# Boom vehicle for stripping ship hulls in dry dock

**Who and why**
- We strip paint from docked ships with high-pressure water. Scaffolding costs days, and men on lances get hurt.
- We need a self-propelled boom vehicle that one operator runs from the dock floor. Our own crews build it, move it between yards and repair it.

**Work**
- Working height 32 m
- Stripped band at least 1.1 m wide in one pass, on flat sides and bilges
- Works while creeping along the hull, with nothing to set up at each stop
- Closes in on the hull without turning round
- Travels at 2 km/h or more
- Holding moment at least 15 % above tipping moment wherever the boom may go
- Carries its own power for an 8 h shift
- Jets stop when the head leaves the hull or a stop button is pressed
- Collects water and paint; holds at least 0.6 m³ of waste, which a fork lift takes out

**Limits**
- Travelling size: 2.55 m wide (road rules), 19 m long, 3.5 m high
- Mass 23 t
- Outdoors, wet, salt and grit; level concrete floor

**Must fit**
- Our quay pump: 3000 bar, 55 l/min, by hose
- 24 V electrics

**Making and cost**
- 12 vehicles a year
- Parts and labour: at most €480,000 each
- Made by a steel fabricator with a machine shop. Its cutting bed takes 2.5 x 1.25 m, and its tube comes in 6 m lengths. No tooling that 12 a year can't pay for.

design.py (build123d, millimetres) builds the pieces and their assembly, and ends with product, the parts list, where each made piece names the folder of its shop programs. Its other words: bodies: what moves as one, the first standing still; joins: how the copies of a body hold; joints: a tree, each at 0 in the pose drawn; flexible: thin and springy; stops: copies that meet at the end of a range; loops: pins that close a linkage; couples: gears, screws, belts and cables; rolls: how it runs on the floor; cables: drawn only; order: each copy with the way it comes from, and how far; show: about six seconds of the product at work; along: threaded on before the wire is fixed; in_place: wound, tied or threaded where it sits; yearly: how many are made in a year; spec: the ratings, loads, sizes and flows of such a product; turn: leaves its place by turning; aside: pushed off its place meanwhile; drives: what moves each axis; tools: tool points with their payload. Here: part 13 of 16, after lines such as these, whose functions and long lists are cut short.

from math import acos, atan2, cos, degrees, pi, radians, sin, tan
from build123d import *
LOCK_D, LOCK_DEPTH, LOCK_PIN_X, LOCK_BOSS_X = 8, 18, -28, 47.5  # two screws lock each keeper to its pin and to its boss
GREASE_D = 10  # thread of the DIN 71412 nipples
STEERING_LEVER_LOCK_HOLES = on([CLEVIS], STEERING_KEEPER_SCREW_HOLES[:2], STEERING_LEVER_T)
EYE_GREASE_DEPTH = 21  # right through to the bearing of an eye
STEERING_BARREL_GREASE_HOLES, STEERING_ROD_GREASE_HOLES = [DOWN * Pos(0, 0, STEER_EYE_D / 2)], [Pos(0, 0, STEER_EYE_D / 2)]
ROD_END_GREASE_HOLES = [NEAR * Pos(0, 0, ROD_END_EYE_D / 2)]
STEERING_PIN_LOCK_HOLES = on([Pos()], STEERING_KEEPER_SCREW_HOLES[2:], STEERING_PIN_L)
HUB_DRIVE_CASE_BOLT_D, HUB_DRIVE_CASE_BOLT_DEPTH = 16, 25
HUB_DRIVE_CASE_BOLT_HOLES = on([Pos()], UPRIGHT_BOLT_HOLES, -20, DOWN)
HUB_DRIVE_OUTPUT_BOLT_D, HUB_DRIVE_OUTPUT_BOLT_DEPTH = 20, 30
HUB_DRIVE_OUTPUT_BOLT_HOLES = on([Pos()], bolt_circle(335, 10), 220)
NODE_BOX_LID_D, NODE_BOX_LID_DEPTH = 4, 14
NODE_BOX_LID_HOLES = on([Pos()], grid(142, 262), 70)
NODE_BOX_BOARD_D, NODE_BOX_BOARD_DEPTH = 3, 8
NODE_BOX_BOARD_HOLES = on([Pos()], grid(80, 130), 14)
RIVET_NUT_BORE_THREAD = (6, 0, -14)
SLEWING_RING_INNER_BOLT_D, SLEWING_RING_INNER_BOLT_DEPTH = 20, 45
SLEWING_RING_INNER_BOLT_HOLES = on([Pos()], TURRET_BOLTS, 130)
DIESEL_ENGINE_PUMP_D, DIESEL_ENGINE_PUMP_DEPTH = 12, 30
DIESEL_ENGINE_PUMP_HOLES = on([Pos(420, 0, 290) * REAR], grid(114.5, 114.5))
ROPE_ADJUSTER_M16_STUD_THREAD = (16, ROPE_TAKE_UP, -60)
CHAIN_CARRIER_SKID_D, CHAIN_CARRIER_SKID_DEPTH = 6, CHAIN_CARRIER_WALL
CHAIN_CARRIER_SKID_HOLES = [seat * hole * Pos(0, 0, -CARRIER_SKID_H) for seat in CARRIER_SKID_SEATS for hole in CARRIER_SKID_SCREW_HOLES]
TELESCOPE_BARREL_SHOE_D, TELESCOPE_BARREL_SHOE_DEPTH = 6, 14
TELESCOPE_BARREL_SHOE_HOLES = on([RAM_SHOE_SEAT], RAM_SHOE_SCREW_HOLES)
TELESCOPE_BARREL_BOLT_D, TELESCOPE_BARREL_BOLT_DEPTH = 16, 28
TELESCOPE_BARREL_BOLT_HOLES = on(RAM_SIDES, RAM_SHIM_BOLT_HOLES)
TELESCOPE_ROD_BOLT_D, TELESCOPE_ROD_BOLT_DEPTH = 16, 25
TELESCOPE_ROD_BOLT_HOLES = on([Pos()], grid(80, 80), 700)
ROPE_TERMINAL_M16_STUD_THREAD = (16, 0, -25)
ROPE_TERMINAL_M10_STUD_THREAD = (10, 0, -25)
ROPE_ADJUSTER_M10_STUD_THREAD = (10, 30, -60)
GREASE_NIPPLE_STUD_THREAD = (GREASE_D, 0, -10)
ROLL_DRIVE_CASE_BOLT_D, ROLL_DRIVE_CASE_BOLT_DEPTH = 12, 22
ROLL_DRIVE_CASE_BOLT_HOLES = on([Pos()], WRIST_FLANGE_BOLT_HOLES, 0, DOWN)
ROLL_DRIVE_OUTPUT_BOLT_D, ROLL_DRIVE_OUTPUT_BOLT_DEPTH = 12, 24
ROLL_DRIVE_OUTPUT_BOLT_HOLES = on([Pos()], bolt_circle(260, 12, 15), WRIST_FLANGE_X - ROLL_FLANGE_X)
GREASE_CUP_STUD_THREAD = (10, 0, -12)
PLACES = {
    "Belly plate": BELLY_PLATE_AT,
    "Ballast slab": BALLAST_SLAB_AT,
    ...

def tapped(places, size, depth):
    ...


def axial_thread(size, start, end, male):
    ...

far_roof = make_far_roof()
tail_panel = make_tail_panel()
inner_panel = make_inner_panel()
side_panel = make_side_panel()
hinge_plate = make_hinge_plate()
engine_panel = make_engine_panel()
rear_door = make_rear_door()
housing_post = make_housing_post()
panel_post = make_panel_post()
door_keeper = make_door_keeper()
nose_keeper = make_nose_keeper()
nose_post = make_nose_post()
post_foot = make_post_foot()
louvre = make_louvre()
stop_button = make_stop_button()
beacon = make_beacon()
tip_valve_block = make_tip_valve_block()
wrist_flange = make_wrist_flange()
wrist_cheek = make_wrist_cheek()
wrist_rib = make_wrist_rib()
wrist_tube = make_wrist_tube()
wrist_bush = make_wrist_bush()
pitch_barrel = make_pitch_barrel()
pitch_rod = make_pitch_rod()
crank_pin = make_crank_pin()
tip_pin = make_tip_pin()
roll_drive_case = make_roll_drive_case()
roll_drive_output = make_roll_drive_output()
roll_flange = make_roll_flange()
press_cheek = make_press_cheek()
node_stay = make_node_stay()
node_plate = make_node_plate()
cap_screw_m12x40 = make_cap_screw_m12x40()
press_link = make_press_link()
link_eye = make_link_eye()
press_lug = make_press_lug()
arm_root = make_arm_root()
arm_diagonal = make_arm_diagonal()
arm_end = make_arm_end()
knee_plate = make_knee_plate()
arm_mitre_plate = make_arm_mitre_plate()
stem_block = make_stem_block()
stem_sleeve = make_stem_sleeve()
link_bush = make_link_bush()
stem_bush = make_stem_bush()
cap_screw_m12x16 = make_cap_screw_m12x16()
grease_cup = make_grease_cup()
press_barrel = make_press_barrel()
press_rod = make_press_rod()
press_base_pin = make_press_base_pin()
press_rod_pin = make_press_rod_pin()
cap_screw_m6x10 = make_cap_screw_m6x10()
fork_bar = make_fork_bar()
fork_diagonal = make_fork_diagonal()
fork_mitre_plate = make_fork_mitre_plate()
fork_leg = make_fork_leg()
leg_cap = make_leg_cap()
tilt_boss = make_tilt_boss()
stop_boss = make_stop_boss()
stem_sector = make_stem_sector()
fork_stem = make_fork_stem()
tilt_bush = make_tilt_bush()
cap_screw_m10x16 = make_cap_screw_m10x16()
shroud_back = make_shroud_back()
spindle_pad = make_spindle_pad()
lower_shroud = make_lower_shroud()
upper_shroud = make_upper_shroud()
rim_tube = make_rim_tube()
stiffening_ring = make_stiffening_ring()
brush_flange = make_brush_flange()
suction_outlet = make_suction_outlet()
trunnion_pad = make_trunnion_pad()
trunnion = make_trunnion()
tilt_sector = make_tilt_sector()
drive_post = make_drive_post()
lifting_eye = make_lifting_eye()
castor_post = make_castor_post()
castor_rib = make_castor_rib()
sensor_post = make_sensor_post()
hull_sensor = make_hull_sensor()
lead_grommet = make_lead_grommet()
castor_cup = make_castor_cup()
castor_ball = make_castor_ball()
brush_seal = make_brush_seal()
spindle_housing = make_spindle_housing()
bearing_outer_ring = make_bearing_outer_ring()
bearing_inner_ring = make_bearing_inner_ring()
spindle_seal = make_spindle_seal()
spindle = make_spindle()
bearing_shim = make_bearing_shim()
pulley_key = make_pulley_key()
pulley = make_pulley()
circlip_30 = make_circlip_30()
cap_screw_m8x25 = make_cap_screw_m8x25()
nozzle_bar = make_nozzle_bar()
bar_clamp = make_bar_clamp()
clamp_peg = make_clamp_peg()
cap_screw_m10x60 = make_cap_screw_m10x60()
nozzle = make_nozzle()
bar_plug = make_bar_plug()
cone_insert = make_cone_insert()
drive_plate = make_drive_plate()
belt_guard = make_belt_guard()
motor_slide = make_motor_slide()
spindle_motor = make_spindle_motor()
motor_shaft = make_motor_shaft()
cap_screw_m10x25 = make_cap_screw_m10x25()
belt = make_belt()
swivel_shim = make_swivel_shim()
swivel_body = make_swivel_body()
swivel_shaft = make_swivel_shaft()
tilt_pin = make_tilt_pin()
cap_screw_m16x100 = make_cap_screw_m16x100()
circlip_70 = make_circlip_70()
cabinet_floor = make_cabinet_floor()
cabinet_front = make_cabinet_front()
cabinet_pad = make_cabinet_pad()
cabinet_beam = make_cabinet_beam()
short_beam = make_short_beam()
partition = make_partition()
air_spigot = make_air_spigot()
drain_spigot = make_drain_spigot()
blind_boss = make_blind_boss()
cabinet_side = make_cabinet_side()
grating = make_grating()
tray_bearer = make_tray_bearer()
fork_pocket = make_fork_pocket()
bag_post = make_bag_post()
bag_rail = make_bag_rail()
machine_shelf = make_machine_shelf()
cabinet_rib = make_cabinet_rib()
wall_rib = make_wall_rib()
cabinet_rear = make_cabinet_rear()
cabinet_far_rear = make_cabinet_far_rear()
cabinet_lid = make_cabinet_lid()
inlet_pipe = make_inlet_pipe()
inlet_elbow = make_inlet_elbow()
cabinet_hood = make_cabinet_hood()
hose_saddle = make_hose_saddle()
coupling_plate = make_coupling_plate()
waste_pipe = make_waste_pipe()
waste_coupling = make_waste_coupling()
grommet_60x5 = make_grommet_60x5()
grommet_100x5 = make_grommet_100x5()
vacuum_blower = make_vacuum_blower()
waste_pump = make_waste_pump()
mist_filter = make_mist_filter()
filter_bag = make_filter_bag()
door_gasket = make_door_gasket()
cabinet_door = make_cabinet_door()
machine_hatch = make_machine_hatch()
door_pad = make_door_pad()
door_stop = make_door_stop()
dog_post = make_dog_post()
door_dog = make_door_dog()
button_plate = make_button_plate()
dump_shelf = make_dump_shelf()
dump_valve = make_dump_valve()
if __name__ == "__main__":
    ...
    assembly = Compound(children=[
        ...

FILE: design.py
        *[place * far_roof for place in PLACES["Far roof"]],  # Far roof
        *[place * tail_panel for place in PLACES["Tail panel"]],  # Tail panel
        *[place * inner_panel for place in PLACES["Inner panel"]],  # Inner panel
        *[place * side_panel for place in PLACES["Side panel"]],  # Side panel
        *[place * hinge_plate for place in PLACES["Hinge plate"]],  # Hinge plate
        *[place * engine_panel for place in PLACES["Engine panel"]],  # Engine panel
        *[place * rear_door for place in PLACES["Rear door"]],  # Rear door
        *[place * housing_post for place in PLACES["Housing post"]],  # Housing post
        *[place * panel_post for place in PLACES["Panel post"]],  # Panel post
        *[place * door_keeper for place in PLACES["Door keeper"]],  # Door keeper
        *[place * nose_keeper for place in PLACES["Nose keeper"]],  # Nose keeper
        *[place * nose_post for place in PLACES["Nose post"]],  # Nose post
        *[place * post_foot for place in PLACES["Post foot"]],  # Post foot
        *[place * louvre for place in PLACES["Louvre"]],  # Louvre
        *[place * stop_button for place in PLACES["Stop button"]],  # Stop button
        *[place * beacon for place in PLACES["Beacon"]],  # Beacon
        *[place * tip_valve_block for place in PLACES["Tip valve block"]],  # Tip valve block
        *[place * wrist_flange for place in PLACES["Wrist flange"]],  # Wrist flange
        *[place * wrist_cheek for place in PLACES["Wrist cheek"]],  # Wrist cheek
        *[place * wrist_rib for place in PLACES["Wrist rib"]],  # Wrist rib
        *[place * wrist_tube for place in PLACES["Wrist tube"]],  # Wrist tube
        *[place * wrist_bush for place in PLACES["Wrist bush"]],  # Wrist bush
        *[place * pitch_barrel for place in PLACES["Pitch barrel"]],  # Pitch barrel
        *[place * pitch_rod for place in PLACES["Pitch rod"]],  # Pitch rod
        *[place * crank_pin for place in PLACES["Crank pin"]],  # Crank pin
        *[place * tip_pin for place in PLACES["Tip pin"]],  # Tip pin
        *[place * roll_drive_case for place in PLACES["Roll drive case"]],  # Roll drive case
        *[place * roll_drive_output for place in PLACES["Roll drive output"]],  # Roll drive output
        *[place * roll_flange for place in PLACES["Roll flange"]],  # Roll flange
        *[place * press_cheek for place in PLACES["Press cheek"]],  # Press cheek
        *[place * node_stay for place in PLACES["Node stay"]],  # Node stay
        *[place * node_plate for place in PLACES["Node plate"]],  # Node plate
        *[place * cap_screw_m12x40 for place in PLACES["Cap screw M12x40"]],  # Cap screw M12x40
        *[place * press_link for place in PLACES["Press link"]],  # Press link
        *[place * link_eye for place in PLACES["Link eye"]],  # Link eye
        *[place * press_lug for place in PLACES["Press lug"]],  # Press lug
        *[place * arm_root for place in PLACES["Arm root"]],  # Arm root
        *[place * arm_diagonal for place in PLACES["Arm diagonal"]],  # Arm diagonal
        *[place * arm_end for place in PLACES["Arm end"]],  # Arm end
        *[place * knee_plate for place in PLACES["Knee plate"]],  # Knee plate
        *[place * arm_mitre_plate for place in PLACES["Arm mitre plate"]],  # Arm mitre plate
        *[place * stem_block for place in PLACES["Stem block"]],  # Stem block
        *[place * stem_sleeve for place in PLACES["Stem sleeve"]],  # Stem sleeve
        *[place * link_bush for place in PLACES["Link bush"]],  # Link bush
        *[place * stem_bush for place in PLACES["Stem bush"]],  # Stem bush
        *[place * cap_screw_m12x16 for place in PLACES["Cap screw M12x16"]],  # Cap screw M12x16
        *[place * grease_cup for place in PLACES["Grease cup"]],  # Grease cup
        *[place * press_barrel for place in PLACES["Press barrel"]],  # Press barrel
        *[place * press_rod for place in PLACES["Press rod"]],  # Press rod
        *[place * press_base_pin for place in PLACES["Press base pin"]],  # Press base pin

        *[place * press_rod_pin for place in PLACES["Press rod pin"]],  # Press rod pin
        *[place * cap_screw_m6x10 for place in PLACES["Cap screw M6x10"]],  # Cap screw M6x10
        *[place * fork_bar for place in PLACES["Fork bar"]],  # Fork bar
        *[place * fork_diagonal for place in PLACES["Fork diagonal"]],  # Fork diagonal
        *[place * fork_mitre_plate for place in PLACES["Fork mitre plate"]],  # Fork mitre plate
        *[place * fork_leg for place in PLACES["Fork leg"]],  # Fork leg
        *[place * leg_cap for place in PLACES["Leg cap"]],  # Leg cap
        *[place * tilt_boss for place in PLACES["Tilt boss"]],  # Tilt boss
        *[place * stop_boss for place in PLACES["Stop boss"]],  # Stop boss
        *[place * stem_sector for place in PLACES["Stem sector"]],  # Stem sector
        *[place * fork_stem for place in PLACES["Fork stem"]],  # Fork stem
        *[place * tilt_bush for place in PLACES["Tilt bush"]],  # Tilt bush
        *[place * cap_screw_m10x16 for place in PLACES["Cap screw M10x16"]],  # Cap screw M10x16
        *[place * shroud_back for place in PLACES["Shroud back"]],  # Shroud back
        *[place * spindle_pad for place in PLACES["Spindle pad"]],  # Spindle pad
        *[place * lower_shroud for place in PLACES["Lower shroud"]],  # Lower shroud
        *[place * upper_shroud for place in PLACES["Upper shroud"]],  # Upper shroud
        *[place * rim_tube for place in PLACES["Rim tube"]],  # Rim tube
        *[place * stiffening_ring for place in PLACES["Stiffening ring"]],  # Stiffening ring
        *[place * brush_flange for place in PLACES["Brush flange"]],  # Brush flange
        *[place * suction_outlet for place in PLACES["Suction outlet"]],  # Suction outlet
        *[place * trunnion_pad for place in PLACES["Trunnion pad"]],  # Trunnion pad
        *[place * trunnion for place in PLACES["Trunnion"]],  # Trunnion
        *[place * tilt_sector for place in PLACES["Tilt sector"]],  # Tilt sector
        *[place * drive_post for place in PLACES["Drive post"]],  # Drive post
        *[place * lifting_eye for place in PLACES["Lifting eye"]],  # Lifting eye
        *[place * castor_post for place in PLACES["Castor post"]],  # Castor post
        *[place * castor_rib for place in PLACES["Castor rib"]],  # Castor rib
        *[place * sensor_post for place in PLACES["Sensor post"]],  # Sensor post
        *[place * hull_sensor for place in PLACES["Hull sensor"]],  # Hull sensor
        *[place * lead_grommet for place in PLACES["Lead grommet"]],  # Lead grommet
        *[place * castor_cup for place in PLACES["Castor cup"]],  # Castor cup
        *[place * castor_ball for place in PLACES["Castor ball"]],  # Castor ball
        *[place * brush_seal for place in PLACES["Brush seal"]],  # Brush seal
        *[place * spindle_housing for place in PLACES["Spindle housing"]],  # Spindle housing
        *[place * bearing_outer_ring for place in PLACES["Bearing outer ring"]],  # Bearing outer ring
        *[place * bearing_inner_ring for place in PLACES["Bearing inner ring"]],  # Bearing inner ring
        *[place * spindle_seal for place in PLACES["Spindle seal"]],  # Spindle seal
        *[place * spindle for place in PLACES["Spindle"]],  # Spindle
        *[place * bearing_shim for place in PLACES["Bearing shim"]],  # Bearing shim
        *[place * pulley_key for place in PLACES["Pulley key"]],  # Pulley key
        *[place * pulley for place in PLACES["Pulley"]],  # Pulley
        *[place * circlip_30 for place in PLACES["Circlip 30"]],  # Circlip 30
        *[place * cap_screw_m8x25 for place in PLACES["Cap screw M8x25"]],  # Cap screw M8x25
        *[place * nozzle_bar for place in PLACES["Nozzle bar"]],  # Nozzle bar
        *[place * bar_clamp for place in PLACES["Bar clamp"]],  # Bar clamp
        *[place * clamp_peg for place in PLACES["Clamp peg"]],  # Clamp peg
        *[place * cap_screw_m10x60 for place in PLACES["Cap screw M10x60"]],  # Cap screw M10x60
        *[place * nozzle for place in PLACES["Nozzle"]],  # Nozzle
        *[place * bar_plug for place in PLACES["Bar plug"]],  # Bar plug
        *[place * cone_insert for place in PLACES["Cone insert"]],  # Cone insert
        *[place * drive_plate for place in PLACES["Drive plate"]],  # Drive plate
        *[place * belt_guard for place in PLACES["Belt guard"]],  # Belt guard
        *[place * motor_slide for place in PLACES["Motor slide"]],  # Motor slide
        *[place * spindle_motor for place in PLACES["Spindle motor"]],  # Spindle motor
        *[place * motor_shaft for place in PLACES["Motor shaft"]],  # Motor shaft
        *[place * cap_screw_m10x25 for place in PLACES["Cap screw M10x25"]],  # Cap screw M10x25
        *[place * belt for place in PLACES["Belt"]],  # Belt
        *[place * swivel_shim for place in PLACES["Swivel shim"]],  # Swivel shim
        *[place * swivel_body for place in PLACES["Swivel body"]],  # Swivel body
        *[place * swivel_shaft for place in PLACES["Swivel shaft"]],  # Swivel shaft
        *[place * tilt_pin for place in PLACES["Tilt pin"]],  # Tilt pin
        *[place * cap_screw_m16x100 for place in PLACES["Cap screw M16x100"]],  # Cap screw M16x100
        *[place * circlip_70 for place in PLACES["Circlip 70"]],  # Circlip 70
        *[place * cabinet_floor for place in PLACES["Cabinet floor"]],  # Cabinet floor
        *[place * cabinet_front for place in PLACES["Cabinet front"]],  # Cabinet front
        *[place * cabinet_pad for place in PLACES["Cabinet pad"]],  # Cabinet pad
        *[place * cabinet_beam for place in PLACES["Cabinet beam"]],  # Cabinet beam
        *[place * short_beam for place in PLACES["Short beam"]],  # Short beam
        *[place * partition for place in PLACES["Partition"]],  # Partition
        *[place * air_spigot for place in PLACES["Air spigot"]],  # Air spigot
        *[place * drain_spigot for place in PLACES["Drain spigot"]],  # Drain spigot
        *[place * blind_boss for place in PLACES["Blind boss"]],  # Blind boss
        *[place * cabinet_side for place in PLACES["Cabinet side"]],  # Cabinet side
        *[place * grating for place in PLACES["Grating"]],  # Grating
        *[place * tray_bearer for place in PLACES["Tray bearer"]],  # Tray bearer
        *[place * fork_pocket for place in PLACES["Fork pocket"]],  # Fork pocket
        *[place * bag_post for place in PLACES["Bag post"]],  # Bag post
        *[place * bag_rail for place in PLACES["Bag rail"]],  # Bag rail
        *[place * machine_shelf for place in PLACES["Machine shelf"]],  # Machine shelf
        *[place * cabinet_rib for place in PLACES["Cabinet rib"]],  # Cabinet rib
        *[place * wall_rib for place in PLACES["Wall rib"]],  # Wall rib
        *[place * cabinet_rear for place in PLACES["Cabinet rear"]],  # Cabinet rear
        *[place * cabinet_far_rear for place in PLACES["Cabinet far rear"]],  # Cabinet far rear
        *[place * cabinet_lid for place in PLACES["Cabinet lid"]],  # Cabinet lid
        *[place * inlet_pipe for place in PLACES["Inlet pipe"]],  # Inlet pipe
        *[place * inlet_elbow for place in PLACES["Inlet elbow"]],  # Inlet elbow
        *[place * cabinet_hood for place in PLACES["Cabinet hood"]],  # Cabinet hood
        *[place * hose_saddle for place in PLACES["Hose saddle"]],  # Hose saddle
        *[place * coupling_plate for place in PLACES["Coupling plate"]],  # Coupling plate
        *[place * waste_pipe for place in PLACES["Waste pipe"]],  # Waste pipe
        *[place * waste_coupling for place in PLACES["Waste coupling"]],  # Waste coupling
        *[place * grommet_60x5 for place in PLACES["Grommet 60x5"]],  # Grommet 60x5
        *[place * grommet_100x5 for place in PLACES["Grommet 100x5"]],  # Grommet 100x5
        *[place * vacuum_blower for place in PLACES["Vacuum blower"]],  # Vacuum blower
        *[place * waste_pump for place in PLACES["Waste pump"]],  # Waste pump
        *[place * mist_filter for place in PLACES["Mist filter"]],  # Mist filter
        *[place * filter_bag for place in PLACES["Filter bag"]],  # Filter bag
        *[place * door_gasket for place in PLACES["Door gasket"]],  # Door gasket
        *[place * cabinet_door for place in PLACES["Cabinet door"]],  # Cabinet door
        *[place * machine_hatch for place in PLACES["Machine hatch"]],  # Machine hatch
        *[place * door_pad for place in PLACES["Door pad"]],  # Door pad
        *[place * door_stop for place in PLACES["Door stop"]],  # Door stop
        *[place * dog_post for place in PLACES["Dog post"]],  # Dog post
        *[place * door_dog for place in PLACES["Door dog"]],  # Door dog
        *[place * button_plate for place in PLACES["Button plate"]],  # Button plate
        *[place * dump_shelf for place in PLACES["Dump shelf"]],  # Dump shelf
        *[place * dump_valve for place in PLACES["Dump valve"]],  # Dump valve
    ])

product = {
    "name": "Dry-dock hull water-jetting boom vehicle",
    "yearly": 12,
    # Screws that name no material are zinc flake coated: cap screws of class 12.9, hexagon bolts of 10.9. The stainless ones are A4-80.
    "pieces": {
        "Belly plate": {"folder": "belly_plate", "material": "structural steel S355", "finish": "#2f3841 paint"},
        "Ballast slab": {"folder": "ballast_slab", "material": "structural steel S355", "finish": "#2f3841 paint"},
        "Chassis side": {"folder": "chassis_side", "material": "structural steel S355", "finish": "#2f3841 paint"},
        "Chassis end": {"folder": "chassis_end", "material": "structural steel S355", "finish": "#2f3841 paint"},
        "Side sill": {"folder": "side_sill", "material": "mild steel S235", "finish": "#2f3841 paint"},
        "End sill": {"folder": "end_sill", "material": "mild steel S235", "finish": "#2f3841 paint"},
        "Deck plate": {"folder": "deck_plate", "material": "structural steel S355", "finish": "#2f3841 paint"},
        "Beam flange": {"folder": "beam_flange", "material": "structural steel S355", "finish": "#2f3841 paint"},
        "Beam web": {"folder": "beam_web", "material": "structural steel S355", "finish": "#2f3841 paint"},
        "Beam end": {"folder": "beam_end", "material": "structural steel S355", "finish": "#2f3841 paint"},
        "Neck web": {"folder": "neck_web", "material": "structural steel S355", "finish": "#2f3841 paint"},
        "Deck web": {"folder": "deck_web", "material": "structural steel S355", "finish": "#2f3841 paint"},
        "Kingpin sleeve": {"folder": "kingpin_sleeve", "material": "structural steel S355", "finish": "#2f3841 paint"},
        "Lashing eye": {"folder": "lashing_eye", "material": "structural steel S355", "finish": "#2f3841 paint"},
        "Steering anchor": {"folder": "steering_anchor", "material": "structural steel S355", "finish": "#2f3841 paint"},
        "Lower carrier": {"folder": "lower_carrier", "material": "structural steel S355", "finish": "#2f3841 paint"},
        "Upper carrier": {"folder": "upper_carrier", "material": "structural steel S355", "finish": "#2f3841 paint"},
        "Carrier plate": {"folder": "carrier_plate", "material": "structural steel S355", "finish": "#2f3841 paint"},
        "Kingpin bush": {"folder": "kingpin_bush", "material": "phosphor bronze", "finish": "bronze"},
        "Knuckle plate": {"folder": "knuckle_plate", "material": "structural steel S355", "finish": "#2f3841 paint"},
        "Upright": {"folder": "upright", "material": "structural steel S355", "finish": "#2f3841 paint"},
        "Hub ring": {"folder": "hub_ring", "material": "structural steel S355", "finish": "#2f3841 paint"},
        "Knuckle rib": {"folder": "knuckle_rib", "material": "structural steel S355", "finish": "#2f3841 paint"},
        "Kingpin": {"folder": "kingpin", "material": "structural steel S355", "finish": "#2f3841 paint"},
        "Kingpin collar": {"folder": "kingpin_collar", "material": "structural steel S355", "finish": "#2f3841 paint"},
        "Lever hub": {"folder": "lever_hub", "material": "structural steel S355", "finish": "#2f3841 paint"},
        "Steering lever": {"folder": "steering_lever", "material": "structural steel S355", "finish": "#2f3841 paint",
            "threads": tapped(STEERING_LEVER_LOCK_HOLES, LOCK_D, LOCK_DEPTH)},
        "Lever boss": {"folder": "lever_boss", "material": "alloy steel 42CrMo4", "finish": "#2f3841 paint"},
        "Clevis boss": {"folder": "clevis_boss", "material": "structural steel S355", "finish": "#2f3841 paint"},
        "Jaw boss": {"folder": "jaw_boss", "material": "structural steel S355", "finish": "#2f3841 paint"},
        "Lever jaw": {"folder": "lever_jaw", "material": "structural steel S355", "finish": "#2f3841 paint"},
        "Steering keeper": {"folder": "steering_keeper", "material": "structural steel S355", "finish": "#2f3841 paint"},
        "Kingpin cap": {"folder": "kingpin_cap", "material": "structural steel S355", "finish": "#2f3841 paint"},
        "Hex bolt M20x45": {"bought": "ISO4017 M20x45"},
        "Track rod": {"folder": "track_rod", "material": "structural steel S355", "finish": "#2f3841 paint"},
        "Rod end": {"bought": "weld-on rod end with plain bearing, 50 bore", "material": "structural steel S355",
            "finish": "#2f3841 paint", "grams": 2000,
            "threads": tapped(ROD_END_GREASE_HOLES, GREASE_D, EYE_GREASE_DEPTH)},
        "Steering barrel": {"bought": "hydraulic cylinder 100/50 x 320, 240 bar, with bronze-bushed eyes, holding valve, 180 bar relief on the cap side, and stroke encoder",
            "material": "structural steel S355", "finish": "#2f3841 paint", "grams": 16000,
            "threads": tapped(STEERING_BARREL_GREASE_HOLES, GREASE_D, EYE_GREASE_DEPTH)},
        "Steering rod": {"bought": "hydraulic cylinder 100/50 x 320, 240 bar, with bronze-bushed eyes, holding valve, 180 bar relief on the cap side, and stroke encoder",
            "material": "structural steel S355", "finish": "chrome", "grams": 13000,
            "threads": tapped(STEERING_ROD_GREASE_HOLES, GREASE_D, EYE_GREASE_DEPTH)},
        "Circlip 50": {"bought": "retaining ring (circlip) DIN 471 50x2", "material": "stainless spring steel 301",
            "finish": "stainless steel", "flexible": True},
        "Steering pin": {"folder": "steering_pin", "material": "alloy steel 42CrMo4", "finish": "chrome",
            "threads": tapped(STEERING_PIN_LOCK_HOLES, LOCK_D, LOCK_DEPTH)},
        "Track pin": {"folder": "track_pin", "material": "alloy steel 42CrMo4", "finish": "chrome"},
        "Hub drive case": {"bought": "hydraulic wheel drive: 32 cc piston motor, planetary gearbox 50:1, taper roller bearings, face seal, 150 N m brake, speed encoder", "material": "structural steel S355", "finish": "#2f3841 paint", "grams": 55000, "threads": tapped(HUB_DRIVE_CASE_BOLT_HOLES, HUB_DRIVE_CASE_BOLT_D, HUB_DRIVE_CASE_BOLT_DEPTH)},
        "Hub drive output": {"bought": "hydraulic wheel drive: 32 cc piston motor, planetary gearbox 50:1, taper roller bearings, face seal, 150 N m brake, speed encoder", "material": "structural steel S355", "finish": "#b4b9bc paint", "grams": 45000, "threads": tapped(HUB_DRIVE_OUTPUT_BOLT_HOLES, HUB_DRIVE_OUTPUT_BOLT_D, HUB_DRIVE_OUTPUT_BOLT_DEPTH)},
        "Cap screw M16x80": {"bought": "ISO4762 M16x80"},
        "Wheel rim": {"folder": "wheel_rim", "material": "structural steel S355", "finish": "#b4b9bc paint"},
        "Wheel disc": {"folder": "wheel_disc", "material": "structural steel S355", "finish": "#b4b9bc paint"},
        "Tyre": {"bought": "solid rubber tread 680 x 360, vulcanised onto the rim by the tyre works", "material": "rubber NR",
            "finish": "black rubber", "grams": 36000},
        "Hex bolt M20x40": {"bought": "ISO4017 M20x40"},
        "Valve block": {"bought": "load-sensing proportional valve block, 4 sections, 350 bar, coils 24 V 0.7 A",
            "material": "structural steel S355", "finish": "#17191c paint", "grams": 32000},
        "Hex bolt M12x30": {"bought": "ISO4017 M12x30"},
        "Node box": {"bought": "die-cast enclosure IP66 280 x 160 x 80 with lid gasket, vent and cable glands",
            "material": "aluminium A380", "finish": "#d39a1e paint", "grams": 1300,
            "threads": tapped(NODE_BOX_LID_HOLES, NODE_BOX_LID_D, NODE_BOX_LID_DEPTH) + tapped(NODE_BOX_BOARD_HOLES, NODE_BOX_BOARD_D,
            NODE_BOX_BOARD_DEPTH)},
        "Driver board": {"folder": "driver_board", "material": "FR4", "finish": "green"},
        "Node lid": {"bought": "die-cast enclosure IP66 280 x 160 x 80 with lid gasket, vent and cable glands",
            "material": "aluminium A380", "finish": "#d39a1e paint", "grams": 500},
        "Node gasket": {"bought": "die-cast enclosure IP66 280 x 160 x 80 with lid gasket, vent and cable glands", "material": "silicone",
            "finish": "black rubber", "grams": 10},
        "Cap screw M3x8": {"bought": "ISO4762 M3x8"},
        "Cap screw M4x20": {"bought": "ISO4762 M4x20", "material": "stainless steel 316"},
        "Cap screw M6x12": {"bought": "ISO4762 M6x12", "material": "stainless steel 316"},
        "Hinge post": {"bought": "weld-on barrel hinge 100, with a stop at 90 degrees", "material": "mild steel S235",
            "finish": "#2f3841 paint", "grams": 110},
        "Chassis hinge leaf": {"bought": "weld-on barrel hinge 100, with a stop at 90 degrees", "material": "mild steel S235",
            "finish": "#2f3841 paint", "grams": 120},
        "Housing hinge leaf": {"bought": "weld-on barrel hinge 100, with a stop at 90 degrees", "material": "mild steel S235",
            "finish": "#d39a1e paint", "grams": 120},
        "Paddle latch": {"bought": "flush paddle slam latch with spring bolt and lock", "material": "stainless steel 304",
            "finish": "black plastic", "grams": 500},
        "Chassis latch": {"bought": "flush paddle slam latch with spring bolt and lock", "material": "stainless steel 304",
            "finish": "stainless steel", "grams": 500},
        "Latch bolt": {"bought": "flush paddle slam latch with spring bolt and lock", "material": "stainless steel 304",
            "finish": "stainless steel", "grams": 55},
        "Side keeper": {"folder": "side_keeper", "material": "mild steel S235", "finish": "#2f3841 paint"},
        "End keeper": {"folder": "end_keeper", "material": "mild steel S235", "finish": "#2f3841 paint"},
        "Side door": {"folder": "side_door", "material": "steel DC01", "finish": "#2f3841 paint"},
        "Rivet nut": {"bought": "flush rivet nut M6, knurled, for a 9 hole", "material": "stainless steel 304",
            "finish": "stainless steel", "threads": [axial_thread(*RIVET_NUT_BORE_THREAD, male=False)]},
        "End door": {"folder": "end_door", "material": "steel DC01", "finish": "#2f3841 paint"},
        "Door strip": {"folder": "door_strip", "material": "mild steel S235", "finish": "#2f3841 paint"},
        "Grommet 100x20": {"bought": "rubber grommet for a 100 hole in 20 plate", "material": "rubber NBR", "finish": "black rubber"},
        "Grommet 60x40": {"bought": "rubber grommet for a 60 hole in 40 plate", "material": "rubber NBR", "finish": "black rubber"},
        "Ring seat": {"folder": "ring_seat", "material": "structural steel S355", "finish": "#2f3841 paint"},
        "Slewing ring outer": {"bought": "four-point ball slewing bearing 1120 x 740 x 130, outside teeth module 10, with lip seals",
            "material": "alloy steel 42CrMo4", "finish": "blackened steel", "grams": 205000},
        "Slewing ring inner": {"bought": "four-point ball slewing bearing 1120 x 740 x 130, outside teeth module 10, with lip seals",
            "material": "alloy steel 42CrMo4", "finish": "blackened steel", "grams": 205000,
            "threads": tapped(SLEWING_RING_INNER_BOLT_HOLES, SLEWING_RING_INNER_BOLT_D, SLEWING_RING_INNER_BOLT_DEPTH)},
        "Cap screw M20x140": {"bought": "ISO4762 M20x140"},
        "Turret base": {"folder": "turret_base", "material": "structural steel S355", "finish": "#2f3841 paint"},
        "Pilot ring": {"folder": "pilot_ring", "material": "structural steel S355", "finish": "steel"},
        "Luff lug": {"folder": "luff_lug", "material": "structural steel S355", "finish": "#2f3841 paint"},
        "Lug boss": {"folder": "lug_boss", "material": "structural steel S355", "finish": "#2f3841 paint"},
        "Rear cheek": {"folder": "rear_cheek", "material": "structural steel S355", "finish": "#2f3841 paint"},
        "Front cheek": {"folder": "front_cheek", "material": "structural steel S355", "finish": "#2f3841 paint"},
        "Front tie": {"folder": "front_tie", "material": "structural steel S355", "finish": "#2f3841 paint"},
        "Tie rib": {"folder": "tie_rib", "material": "mild steel S235", "finish": "#2f3841 paint"},
        "Rear tie": {"folder": "rear_tie", "material": "structural steel S355", "finish": "#2f3841 paint"},
        "Foot boss": {"folder": "foot_boss", "material": "structural steel S355", "finish": "#2f3841 paint"},
        "Valve bay floor": {"folder": "valve_bay_floor", "material": "structural steel S355", "finish": "#2f3841 paint"},
        "Engine bay floor": {"folder": "engine_bay_floor", "material": "structural steel S355", "finish": "#2f3841 paint"},
        "Control bay floor": {"folder": "control_bay_floor", "material": "structural steel S355", "finish": "#2f3841 paint"},
        "Fuel bay floor": {"folder": "fuel_bay_floor", "material": "structural steel S355", "finish": "#2f3841 paint"},
        "Counterweight": {"folder": "counterweight", "material": "mild steel S235", "finish": "#2f3841 paint"},
        "Cap screw M20x90": {"bought": "ISO4762 M20x90"},
        "Hex bolt M10x25": {"bought": "ISO4017 M10x25", "material": "stainless steel 316"},
        "Slew drive case": {"bought": "slew drive: 32 cc hydraulic motor, planetary gearbox 60:1, 130 N m disc brake, absolute encoder, pinion module 10", "material": "structural steel S355", "finish": "#17191c paint", "grams": 70000},
        "Slew pinion": {"bought": "slew drive: 32 cc hydraulic motor, planetary gearbox 60:1, 130 N m disc brake, absolute encoder, pinion module 10", "material": "case-hardening steel 16MnCr5", "finish": "blackened steel", "grams": 22000},
        "Cap screw M16x60": {"bought": "ISO4762 M16x60"},
        "Diesel engine": {"bought": "diesel engine, 4 cylinders, 3.9 l, 96 kW at 2500 rpm, on rubber mounts, with 24 V starter and 55 A alternator", "material": "cast iron", "finish": "#4a5560 paint", "grams": 390000, "threads": tapped(DIESEL_ENGINE_PUMP_HOLES, DIESEL_ENGINE_PUMP_D, DIESEL_ENGINE_PUMP_DEPTH)},
        "Hydraulic pump": {"bought": "variable axial piston pump 60 cc, 125 l/min at 240 bar, SAE C", "material": "cast iron",
            "finish": "#17191c paint", "grams": 32000},
        "Hex bolt M12x40": {"bought": "ISO4017 M12x40"},
        "Hex bolt M12x25": {"bought": "ISO4017 M12x25"},
        "Cooler": {"bought": "water and oil cooler 520 x 590", "material": "aluminium 3003-H14", "finish": "#17191c paint", "grams": 35000},
        "Tank floor": {"folder": "tank_floor", "material": "mild steel S235", "finish": "#2f3841 paint"},
        "Tank wall": {"folder": "tank_wall", "material": "mild steel S235", "finish": "#2f3841 paint"},
        "Tank top": {"folder": "tank_top", "material": "mild steel S235", "finish": "#2f3841 paint"},
        "Tank head": {"bought": "tank-top unit: filler, breather, filter, suction pipe, level and temperature sensor, with gasket",
            "material": "aluminium A380", "finish": "aluminium", "grams": 3000},
        "Cap screw M8x20": {"bought": "ISO4762 M8x20", "material": "stainless steel 316"},
        "Battery": {"bought": "starter battery 12 V 100 Ah in a hold-down tray", "material": "PP", "finish": "black plastic", "grams": 26000},
        "Control cabinet": {"bought": "control cabinet IP66 24 V: isolator, 40 A fuse, safety controller, stop relay, radio receiver, tilt sensor, display", "material": "steel DC01", "finish": "light grey paint", "grams": 45000},
        "Luff barrel": {"folder": "luff_barrel", "material": "structural steel S355", "finish": "#17191c paint"},
        "Luff mouth": {"folder": "luff_mouth", "material": "structural steel S355", "finish": "#17191c paint"},
        "Luff cap": {"folder": "luff_cap", "material": "structural steel S355", "finish": "#17191c paint"},
        "Luff eye": {"folder": "luff_eye", "material": "structural steel S355", "finish": "#17191c paint"},
        "Valve pad": {"folder": "valve_pad", "material": "structural steel S355", "finish": "#17191c paint"},
        "Luff valve": {"bought": "flanged counterbalance valve 350 bar with pressure sensor and O-ring",
            "material": "structural steel S355", "finish": "#17191c paint", "grams": 1000},
        "Cap screw M8x45": {"bought": "ISO4762 M8x45"},
        "Luff bush": {"folder": "luff_bush", "material": "phosphor bronze", "finish": "bronze"},
        "Luff rod": {"folder": "luff_rod", "material": "structural steel S355", "finish": "blackened steel"},
        "Rod foot": {"folder": "rod_foot", "material": "structural steel S355", "finish": "chrome"},
        "Rod plug": {"folder": "rod_plug", "material": "structural steel S355", "finish": "#17191c paint"},
        "Rod saddle": {"folder": "rod_saddle", "material": "structural steel S355", "finish": "#17191c paint"},
        "Rod cross tube": {"folder": "rod_cross_tube", "material": "structural steel S355", "finish": "#17191c paint"},
        "Foot bush": {"folder": "foot_bush", "material": "phosphor bronze", "finish": "bronze"},
        "Luff gland": {"folder": "luff_gland", "material": "ductile iron", "finish": "#17191c paint"},
        "Rod seal": {"bought": "rod seal 150 x 165 x 12", "material": "TPU", "finish": "blue plastic"},
        "Rod wiper": {"bought": "press-in wiper seal 150 x 162 x 8", "material": "TPU", "finish": "blue plastic"},
        "Gland O-ring": {"bought": "ORING 174x5", "material": "rubber NBR", "finish": "black rubber"},
        "Luff piston": {"folder": "luff_piston", "material": "ductile iron", "finish": "steel"},
        "Piston seal": {"bought": "piston seal 180 x 164 x 14", "material": "rubber NBR", "finish": "black rubber"},
        "Guide ring": {"bought": "split guide ring (wear band clip) 180 x 177 x 15", "material": "PTFE", "finish": "orange plastic",
            "flexible": True},
        "Piston O-ring": {"bought": "ORING 150x3.5", "material": "rubber NBR", "finish": "black rubber"},
        "Cap screw M12x65": {"bought": "ISO4762 M12x65"},
        "Cap screw M10x50": {"bought": "ISO4762 M10x50"},
        "Luff base pin": {"folder": "luff_base_pin", "material": "alloy steel 42CrMo4", "finish": "chrome"},
        "Pin keeper": {"folder": "pin_keeper", "material": "structural steel S355", "finish": "zinc steel"},
        "Grease nipple": {"bought": "grease nipple DIN 71412 A, M10, long body", "material": "free-cutting steel 11SMnPb30", "finish": "zinc steel",
            "grams": 30, "threads": [axial_thread(*GREASE_NIPPLE_STUD_THREAD, male=True)]},
        "Hex bolt M16x35": {"bought": "ISO4017 M16x35"},
        "Hex bolt M16x30": {"bought": "ISO4017 M16x30", "material": "stainless steel 316"},
        "Wear pad": {"folder": "wear_pad", "material": "acetal (POM)", "finish": "white plastic"},
        "Wear pad shim": {"bought": "laminated peel shim 160 x 36 x 2, leaves of 0.1", "material": "stainless steel 304",
            "finish": "stainless steel"},
        "Side pad": {"folder": "side_pad", "material": "phosphor bronze", "finish": "bronze"},
        "Side pad shim": {"bought": "laminated peel shim 160 x 100 x 2, leaves of 0.1", "material": "stainless steel 304",
            "finish": "stainless steel"},
        "Base rear tube": {"folder": "base_rear_tube", "material": "structural steel S355", "finish": "#d39a1e paint"},
        "Base front tube": {"folder": "base_front_tube", "material": "structural steel S355", "finish": "#d39a1e paint"},
        "Base collar": {"folder": "base_collar", "material": "structural steel S355", "finish": "#d39a1e paint"},
        "Base collar side": {"folder": "base_collar_side", "material": "structural steel S355", "finish": "#d39a1e paint"},
        "Boom end plate": {"folder": "boom_end_plate", "material": "structural steel S355", "finish": "#d39a1e paint"},
        "Rope adjuster M16": {"bought": "swaged rope tension stud M16 with hexagon tail", "material": "stainless steel 316",
            "finish": "stainless steel", "threads": [axial_thread(*ROPE_ADJUSTER_M16_STUD_THREAD, male=True)]},
        "Nut M16": {"bought": "ISO4032 M16", "material": "stainless steel 316"},
        "Foot plate": {"folder": "foot_plate", "material": "structural steel S355", "finish": "#d39a1e paint"},
        "Foot tube": {"folder": "foot_tube", "material": "structural steel S355", "finish": "#d39a1e paint"},
        "Luff plate": {"folder": "luff_plate", "material": "structural steel S355", "finish": "#d39a1e paint"},
        "Luff boss": {"folder": "luff_boss", "material": "structural steel S355", "finish": "#d39a1e paint"},
        "Luff web": {"folder": "luff_web", "material": "structural steel S355", "finish": "#d39a1e paint"},
        "Rest plate": {"folder": "rest_plate", "material": "structural steel S355", "finish": "#d39a1e paint"},
        "Pipe arm": {"folder": "pipe_arm", "material": "structural steel S355", "finish": "#d39a1e paint"},
        "Pipe saddle": {"folder": "pipe_saddle", "material": "mild steel S235", "finish": "#d39a1e paint"},
        "Tray arm": {"folder": "tray_arm", "material": "structural steel S355", "finish": "#d39a1e paint"},
        "Hose tray": {"folder": "hose_tray", "material": "stainless steel 304", "finish": "#c9d8e2 paint"},
        "Trough arm": {"folder": "trough_arm", "material": "structural steel S355", "finish": "#d39a1e paint"},
        "Chain trough": {"folder": "chain_trough", "material": "mild steel S235", "finish": "#d39a1e paint"},
        "Outer pipe": {"folder": "outer_pipe", "material": "stainless steel 304", "finish": "#262b31 paint"},
        "Outer pipe gland": {"folder": "outer_pipe_gland", "material": "stainless steel 304", "finish": "#262b31 paint"},
        "Outer guide ring": {"bought": "split guide ring (wear band clip) for a 110 rod, 1.5 x 15", "material": "PTFE",
            "finish": "orange plastic", "flexible": True},
        "Outer pipe seal": {"bought": "rod seal 110 x 126 x 12", "material": "rubber NBR", "finish": "black rubber"},
        "Pipe cap": {"folder": "pipe_cap", "material": "mild steel S235", "finish": "#d39a1e paint"},
        "Cap screw M8x30": {"bought": "ISO4762 M8x30"},
        "Middle rear tube": {"folder": "middle_rear_tube", "material": "structural steel S355", "finish": "#d39a1e paint"},
        "Middle front tube": {"folder": "middle_front_tube", "material": "structural steel S355", "finish": "#d39a1e paint"},
        "Middle collar": {"folder": "middle_collar", "material": "structural steel S355", "finish": "#d39a1e paint"},
        "Middle collar side": {"folder": "middle_collar_side", "material": "structural steel S355", "finish": "#d39a1e paint"},
        "Sheave lug": {"folder": "sheave_lug", "material": "structural steel S355", "finish": "#d39a1e paint"},
        "Carrier arm": {"folder": "carrier_arm", "material": "structural steel S355", "finish": "#d39a1e paint"},
        "Chain carrier": {"folder": "chain_carrier", "material": "structural steel S355", "finish": "#d39a1e paint",
            "threads": tapped(CHAIN_CARRIER_SKID_HOLES, CHAIN_CARRIER_SKID_D, CHAIN_CARRIER_SKID_DEPTH)},
        "Push tube": {"folder": "push_tube", "material": "structural steel S355", "finish": "#d39a1e paint"},
        "Push post": {"folder": "push_post", "material": "structural steel S355", "finish": "#d39a1e paint"},
        "Push gusset": {"folder": "push_gusset", "material": "structural steel S355", "finish": "#d39a1e paint"},
        "Post splice": {"folder": "post_splice", "material": "structural steel S355", "finish": "#d39a1e paint"},
        "Post cap": {"folder": "post_cap", "material": "structural steel S355", "finish": "#d39a1e paint"},
        "Carrier bridge": {"folder": "carrier_bridge", "material": "structural steel S355", "finish": "#d39a1e paint"},
        "Carrier gusset": {"folder": "carrier_gusset", "material": "structural steel S355", "finish": "#d39a1e paint"},
        "Arm gusset": {"folder": "arm_gusset", "material": "structural steel S355", "finish": "#d39a1e paint"},
        "Carrier skid": {"folder": "carrier_skid", "material": "acetal (POM)", "finish": "black plastic"},
        "Skid sleeve": {"bought": "spacer sleeve 8 x 6.2 x 26", "material": "stainless steel 304", "finish": "stainless steel"},
        "Chain end": {"bought": "weld-on end link of a steel energy chain, 88 x 38 inside, R250, self-supporting to 5 m",
            "material": "mild steel S235", "finish": "zinc steel"},
        "Middle pipe bracket": {"folder": "middle_pipe_bracket", "material": "structural steel S355", "finish": "#d39a1e paint"},
        "Middle pipe": {"folder": "middle_pipe", "material": "stainless steel 304", "finish": "#262b31 paint"},
        "Middle pipe mount": {"bought": "rubber pipe grommet with neck, 110 in 130 x 12", "material": "rubber EPDM", "finish": "black rubber"},
        "Middle pipe clip": {"bought": "heavy hose clip 113-121 x 20", "material": "stainless steel 304", "finish": "stainless steel"},
        "Middle tail ring": {"bought": "fabric guide ring 110 x 115 x 25", "material": "phenolic laminate", "finish": "#6b5a40 plastic"},
        "Middle pipe gland": {"folder": "middle_pipe_gland", "material": "stainless steel 304", "finish": "#262b31 paint"},
        "Middle guide ring": {"bought": "split guide ring (wear band clip) for a 100 rod, 1.5 x 15", "material": "PTFE",
            "finish": "orange plastic", "flexible": True},
        "Middle pipe seal": {"bought": "rod seal 100 x 116 x 12", "material": "rubber NBR", "finish": "black rubber"},
        "Return sheave": {"folder": "return_sheave", "material": "phosphor bronze", "finish": "bronze"},
        "Return pin": {"folder": "return_pin", "material": "alloy steel 42CrMo4", "finish": "chrome"},
        "Circlip 25": {"bought": "retaining ring (circlip) DIN 471 25x1.2", "material": "stainless spring steel 301",
            "finish": "stainless steel", "flexible": True},
        "Hex bolt M8x30": {"bought": "ISO4017 M8x30"},
        "Hex bolt M8x20": {"bought": "ISO4017 M8x20", "material": "stainless steel 316"},
        "Fly rear tube": {"folder": "fly_rear_tube", "material": "structural steel S355", "finish": "#d39a1e paint"},
        "Fly front tube": {"folder": "fly_front_tube", "material": "structural steel S355", "finish": "#d39a1e paint"},
        "Tip plate": {"folder": "tip_plate", "material": "structural steel S355", "finish": "#d39a1e paint"},
        "Tip doubler": {"folder": "tip_doubler", "material": "structural steel S355", "finish": "#d39a1e paint"},
        "Guard post": {"folder": "guard_post", "material": "mild steel S235", "finish": "#d39a1e paint"},
        "Guard bow": {"folder": "guard_bow", "material": "mild steel S235", "finish": "#d39a1e paint"},
        "Valve shelf": {"folder": "valve_shelf", "material": "structural steel S355", "finish": "#17191c paint"},
        "Inner pipe bracket": {"folder": "inner_pipe_bracket", "material": "structural steel S355", "finish": "#d39a1e paint"},
        "Inner pipe": {"folder": "inner_pipe", "material": "stainless steel 304", "finish": "stainless steel"},
        "Inner pipe mount": {"bought": "rubber pipe grommet with neck, 100 in 120 x 12", "material": "rubber EPDM", "finish": "black rubber"},
        "Inner pipe clip": {"bought": "heavy hose clip 103-111 x 20", "material": "stainless steel 304", "finish": "stainless steel"},
        "Inner tail ring": {"bought": "fabric guide ring 100 x 105 x 25", "material": "phenolic laminate", "finish": "#6b5a40 plastic"},
        "Hex bolt M8x25": {"bought": "ISO4017 M8x25"},
        "Hex bolt M8x16": {"bought": "ISO4017 M8x16"},
        "Telescope barrel": {"bought": "hydraulic cylinder 125/110 x 8000, 240 bar, fed through its hollow rod (wall 15), with holding valve, 70 bar relief on the cap side, sheave clevis and draw-wire encoder", "material": "structural steel S355", "finish": "#17191c paint", "grams": 310000, "threads": tapped(TELESCOPE_BARREL_BOLT_HOLES, TELESCOPE_BARREL_BOLT_D, TELESCOPE_BARREL_BOLT_DEPTH)
            + tapped(TELESCOPE_BARREL_SHOE_HOLES, TELESCOPE_BARREL_SHOE_D, TELESCOPE_BARREL_SHOE_DEPTH)},
        "Telescope rod": {"bought": "hydraulic cylinder 125/110 x 8000, 240 bar, fed through its hollow rod (wall 15), with holding valve, 70 bar relief on the cap side, sheave clevis and draw-wire encoder", "material": "structural steel S355", "finish": "chrome", "grams": 335000, "threads": tapped(TELESCOPE_ROD_BOLT_HOLES, TELESCOPE_ROD_BOLT_D, TELESCOPE_ROD_BOLT_DEPTH)},
        "Ram shim": {"folder": "ram_shim", "material": "stainless steel 304", "finish": "stainless steel"},
        "Ram shoe": {"folder": "ram_shoe", "material": "acetal (POM)", "finish": "black plastic"},
        "Shoe sleeve": {"bought": "spacer sleeve 8 x 6.2 x 20", "material": "stainless steel 304", "finish": "stainless steel"},
        "Cap screw M6x30": {"bought": "ISO4762 M6x30"},
        "Extend sheave": {"folder": "extend_sheave", "material": "phosphor bronze", "finish": "bronze"},
        "Sheave pin": {"folder": "sheave_pin", "material": "alloy steel 42CrMo4", "finish": "chrome"},
        "Circlip 40": {"bought": "retaining ring (circlip) DIN 471 40x1.75", "material": "stainless spring steel 301",
            "finish": "stainless steel", "flexible": True},
        "Fly anchor": {"folder": "fly_anchor", "material": "structural steel S355", "finish": "zinc steel"},
        "Ram rest": {"folder": "ram_rest", "material": "acetal (POM)", "finish": "black plastic"},
        "Rest sleeve": {"bought": "spacer sleeve 8 x 6.2 x 10", "material": "stainless steel 304", "finish": "stainless steel"},
        "Cap screw M6x16": {"bought": "ISO4762 M6x16"},
        "Rope terminal M16": {"bought": "swaged threaded rope terminal M16, set with thread lock", "material": "stainless steel 316",
            "finish": "stainless steel", "threads": [axial_thread(*ROPE_TERMINAL_M16_STUD_THREAD, male=True)]},
        "Rope terminal M10": {"bought": "swaged threaded rope terminal M10, set with thread lock", "material": "stainless steel 316",
            "finish": "stainless steel", "threads": [axial_thread(*ROPE_TERMINAL_M10_STUD_THREAD, male=True)]},
        "Hex bolt M16x45": {"bought": "ISO4017 M16x45"},
        "Mouth anchor": {"folder": "mouth_anchor", "material": "structural steel S355", "finish": "zinc steel"},
        "Rope adjuster M10": {"bought": "swaged rope tension stud M10 with hexagon tail", "material": "stainless steel 316",
            "finish": "stainless steel", "threads": [axial_thread(*ROPE_ADJUSTER_M10_STUD_THREAD, male=True)]},
        "Nut M10": {"bought": "ISO4032 M10", "material": "stainless steel 316"},
        "Boom angle sensor": {"bought": "inclination encoder, CAN, 24 V, IP67", "material": "PA6-GF30", "finish": "black plastic", "grams": 200},
        "Hand hole cover": {"folder": "hand_hole_cover", "material": "mild steel S235", "finish": "#d39a1e paint"},
        "Length reel": {"bought": "boom length and angle encoder, draw wire 10 m, CAN safety, 24 V, IP67", "material": "PA6-GF30",
            "finish": "black plastic", "grams": 2500},
        "Foot pin": {"folder": "foot_pin", "material": "alloy steel 42CrMo4", "finish": "chrome"},
        "Luff top pin": {"folder": "luff_top_pin", "material": "alloy steel 42CrMo4", "finish": "chrome"},
        "Near hood": {"folder": "near_hood", "material": "steel DC01", "finish": "#d39a1e paint"},
        "Far hood": {"folder": "far_hood", "material": "steel DC01", "finish": "#d39a1e paint"},
        "Near front door": {"folder": "near_front_door", "material": "steel DC01", "finish": "#d39a1e paint"},
        "Far front door": {"folder": "far_front_door", "material": "steel DC01", "finish": "#d39a1e paint"},
        "Near roof": {"folder": "near_roof", "material": "steel DC01", "finish": "#d39a1e paint"},
        "Far roof": {"folder": "far_roof", "material": "steel DC01", "finish": "#d39a1e paint"},
        "Tail panel": {"folder": "tail_panel", "material": "steel DC01", "finish": "#d39a1e paint"},
        "Inner panel": {"folder": "inner_panel", "material": "steel DC01", "finish": "#d39a1e paint"},
        "Side panel": {"folder": "side_panel", "material": "steel DC01", "finish": "#d39a1e paint"},
        "Hinge plate": {"folder": "hinge_plate", "material": "mild steel S235", "finish": "#d39a1e paint"},
        "Engine panel": {"folder": "engine_panel", "material": "steel DC01", "finish": "#d39a1e paint"},
        "Rear door": {"folder": "rear_door", "material": "steel DC01", "finish": "#d39a1e paint"},
        "Housing post": {"folder": "housing_post", "material": "mild steel S235", "finish": "#2f3841 paint"},
        "Panel post": {"folder": "panel_post", "material": "mild steel S235", "finish": "#2f3841 paint"},
        "Door keeper": {"folder": "door_keeper", "material": "mild steel S235", "finish": "#2f3841 paint"},
        "Nose keeper": {"folder": "nose_keeper", "material": "mild steel S235", "finish": "#2f3841 paint"},
        "Nose post": {"folder": "nose_post", "material": "mild steel S235", "finish": "#2f3841 paint"},
        "Post foot": {"folder": "post_foot", "material": "mild steel S235", "finish": "#2f3841 paint"},
        "Louvre": {"folder": "louvre", "material": "steel DC01", "finish": "#9a6a1c paint"},
        "Stop button": {"bought": "emergency stop button in its box, two channels, 24 V, IP67", "material": "PA6", "finish": "red plastic",
            "grams": 250},
        "Beacon": {"bought": "amber LED beacon 24 V 10 W", "material": "PC", "finish": "orange plastic", "grams": 500},
        "Tip valve block": {"bought": "load-sensing proportional valve block, 4 sections, 350 bar, coils 24 V 0.7 A",
            "material": "structural steel S355", "finish": "#17191c paint", "grams": 16000},
        "Wrist flange": {"folder": "wrist_flange", "material": "structural steel S355", "finish": "#dcdad4 paint"},
        "Wrist cheek": {"folder": "wrist_cheek", "material": "structural steel S355", "finish": "#dcdad4 paint"},

        "Wrist rib": {"folder": "wrist_rib", "material": "structural steel S355", "finish": "#dcdad4 paint"},
        "Wrist tube": {"folder": "wrist_tube", "material": "structural steel S355", "finish": "#dcdad4 paint"},
        "Wrist bush": {"folder": "wrist_bush", "material": "phosphor bronze", "finish": "bronze"},
        "Pitch barrel": {"bought": "hydraulic cylinder 100/50 x 345, 240 bar, with holding valve and stroke encoder",
            "material": "structural steel S355", "finish": "#17191c paint", "grams": 22000},
        "Pitch rod": {"bought": "hydraulic cylinder 100/50 x 345, 240 bar, with holding valve and stroke encoder",
            "material": "structural steel S355", "finish": "chrome", "grams": 11000},
        "Crank pin": {"folder": "crank_pin", "material": "alloy steel 42CrMo4", "finish": "chrome"},
        "Tip pin": {"folder": "tip_pin", "material": "alloy steel 42CrMo4", "finish": "chrome"},
        "Roll drive case": {"bought": "enclosed worm slewing drive 9 inch, gearbox 61:1, self-locking, with 100 cc orbital hydraulic motor and absolute encoder", "material": "ductile iron", "finish": "#2f3841 paint", "grams": 42000, "threads": tapped(ROLL_DRIVE_CASE_BOLT_HOLES, ROLL_DRIVE_CASE_BOLT_D, ROLL_DRIVE_CASE_BOLT_DEPTH)},
        "Roll drive output": {"bought": "enclosed worm slewing drive 9 inch, gearbox 61:1, self-locking, with 100 cc orbital hydraulic motor and absolute encoder", "material": "alloy steel 42CrMo4", "finish": "#2f3841 paint", "grams": 18000, "threads": tapped(ROLL_DRIVE_OUTPUT_BOLT_HOLES, ROLL_DRIVE_OUTPUT_BOLT_D, ROLL_DRIVE_OUTPUT_BOLT_DEPTH)},
        "Roll flange": {"folder": "roll_flange", "material": "structural steel S355", "finish": "#dcdad4 paint"},
        "Press cheek": {"folder": "press_cheek", "material": "structural steel S355", "finish": "#dcdad4 paint"},
        "Node stay": {"folder": "node_stay", "material": "structural steel S355", "finish": "#dcdad4 paint"},
        "Node plate": {"folder": "node_plate", "material": "structural steel S355", "finish": "#d39a1e paint"},
        "Cap screw M12x40": {"bought": "ISO4762 M12x40"},
        "Press link": {"folder": "press_link", "material": "structural steel S355", "finish": "#dcdad4 paint"},
        "Link eye": {"folder": "link_eye", "material": "structural steel S355", "finish": "#dcdad4 paint"},
        "Press lug": {"folder": "press_lug", "material": "structural steel S355", "finish": "#dcdad4 paint"},
        "Arm root": {"folder": "arm_root", "material": "structural steel S355", "finish": "#dcdad4 paint"},
        "Arm diagonal": {"folder": "arm_diagonal", "material": "structural steel S355", "finish": "#dcdad4 paint"},
        "Arm end": {"folder": "arm_end", "material": "structural steel S355", "finish": "#dcdad4 paint"},
        "Knee plate": {"folder": "knee_plate", "material": "structural steel S355", "finish": "#dcdad4 paint"},
        "Arm mitre plate": {"folder": "arm_mitre_plate", "material": "structural steel S355", "finish": "#dcdad4 paint"},
        "Stem block": {"folder": "stem_block", "material": "structural steel S355", "finish": "#dcdad4 paint"},
        "Stem sleeve": {"folder": "stem_sleeve", "material": "structural steel S355", "finish": "#dcdad4 paint"},
        "Link bush": {"folder": "link_bush", "material": "phosphor bronze", "finish": "bronze"},
        "Stem bush": {"folder": "stem_bush", "material": "phosphor bronze", "finish": "bronze"},
        "Cap screw M12x16": {"bought": "ISO4762 M12x16"},
        "Grease cup": {"bought": "grease cup 60 mm, M10", "material": "steel C45", "finish": "blackened steel", "grams": 200,
            "threads": [axial_thread(*GREASE_CUP_STUD_THREAD, male=True)]},
        "Press barrel": {"bought": "hydraulic cylinder 56/25 x 90, 240 bar, with constant-pressure and holding valve and stroke encoder",
            "material": "structural steel S355", "finish": "#4a5158 paint", "grams": 6000},
        "Press rod": {"bought": "hydraulic cylinder 56/25 x 90, 240 bar, with constant-pressure and holding valve and stroke encoder",
            "material": "structural steel S355", "finish": "chrome", "grams": 2000},
        "Press base pin": {"folder": "press_base_pin", "material": "alloy steel 42CrMo4", "finish": "chrome"},
        "Press rod pin": {"folder": "press_rod_pin", "material": "alloy steel 42CrMo4", "finish": "chrome"},
        "Cap screw M6x10": {"bought": "ISO4762 M6x10"},
        "Fork bar": {"folder": "fork_bar", "material": "structural steel S355", "finish": "#dcdad4 paint"},
        "Fork diagonal": {"folder": "fork_diagonal", "material": "structural steel S355", "finish": "#dcdad4 paint"},
        "Fork mitre plate": {"folder": "fork_mitre_plate", "material": "structural steel S355", "finish": "#dcdad4 paint"},
        "Fork leg": {"folder": "fork_leg", "material": "structural steel S355", "finish": "#dcdad4 paint"},
        "Leg cap": {"folder": "leg_cap", "material": "structural steel S355", "finish": "#dcdad4 paint"},
        "Tilt boss": {"folder": "tilt_boss", "material": "structural steel S355", "finish": "#dcdad4 paint"},
        "Stop boss": {"folder": "stop_boss", "material": "structural steel S355", "finish": "#dcdad4 paint"},
        "Stem sector": {"folder": "stem_sector", "material": "structural steel S355", "finish": "#dcdad4 paint"},
        "Fork stem": {"folder": "fork_stem", "material": "structural steel S355", "finish": "#dcdad4 paint"},
        "Tilt bush": {"folder": "tilt_bush", "material": "phosphor bronze", "finish": "bronze"},
        "Cap screw M10x16": {"bought": "ISO4762 M10x16"},
        "Shroud back": {"folder": "shroud_back", "material": "stainless steel 316", "finish": "#4d4648 paint"},
        "Spindle pad": {"folder": "spindle_pad", "material": "stainless steel 316", "finish": "stainless steel"},
        "Lower shroud": {"folder": "lower_shroud", "material": "stainless steel 316", "finish": "stainless steel"},
        "Upper shroud": {"folder": "upper_shroud", "material": "stainless steel 316", "finish": "stainless steel"},
        "Rim tube": {"folder": "rim_tube", "material": "stainless steel 316", "finish": "stainless steel"},
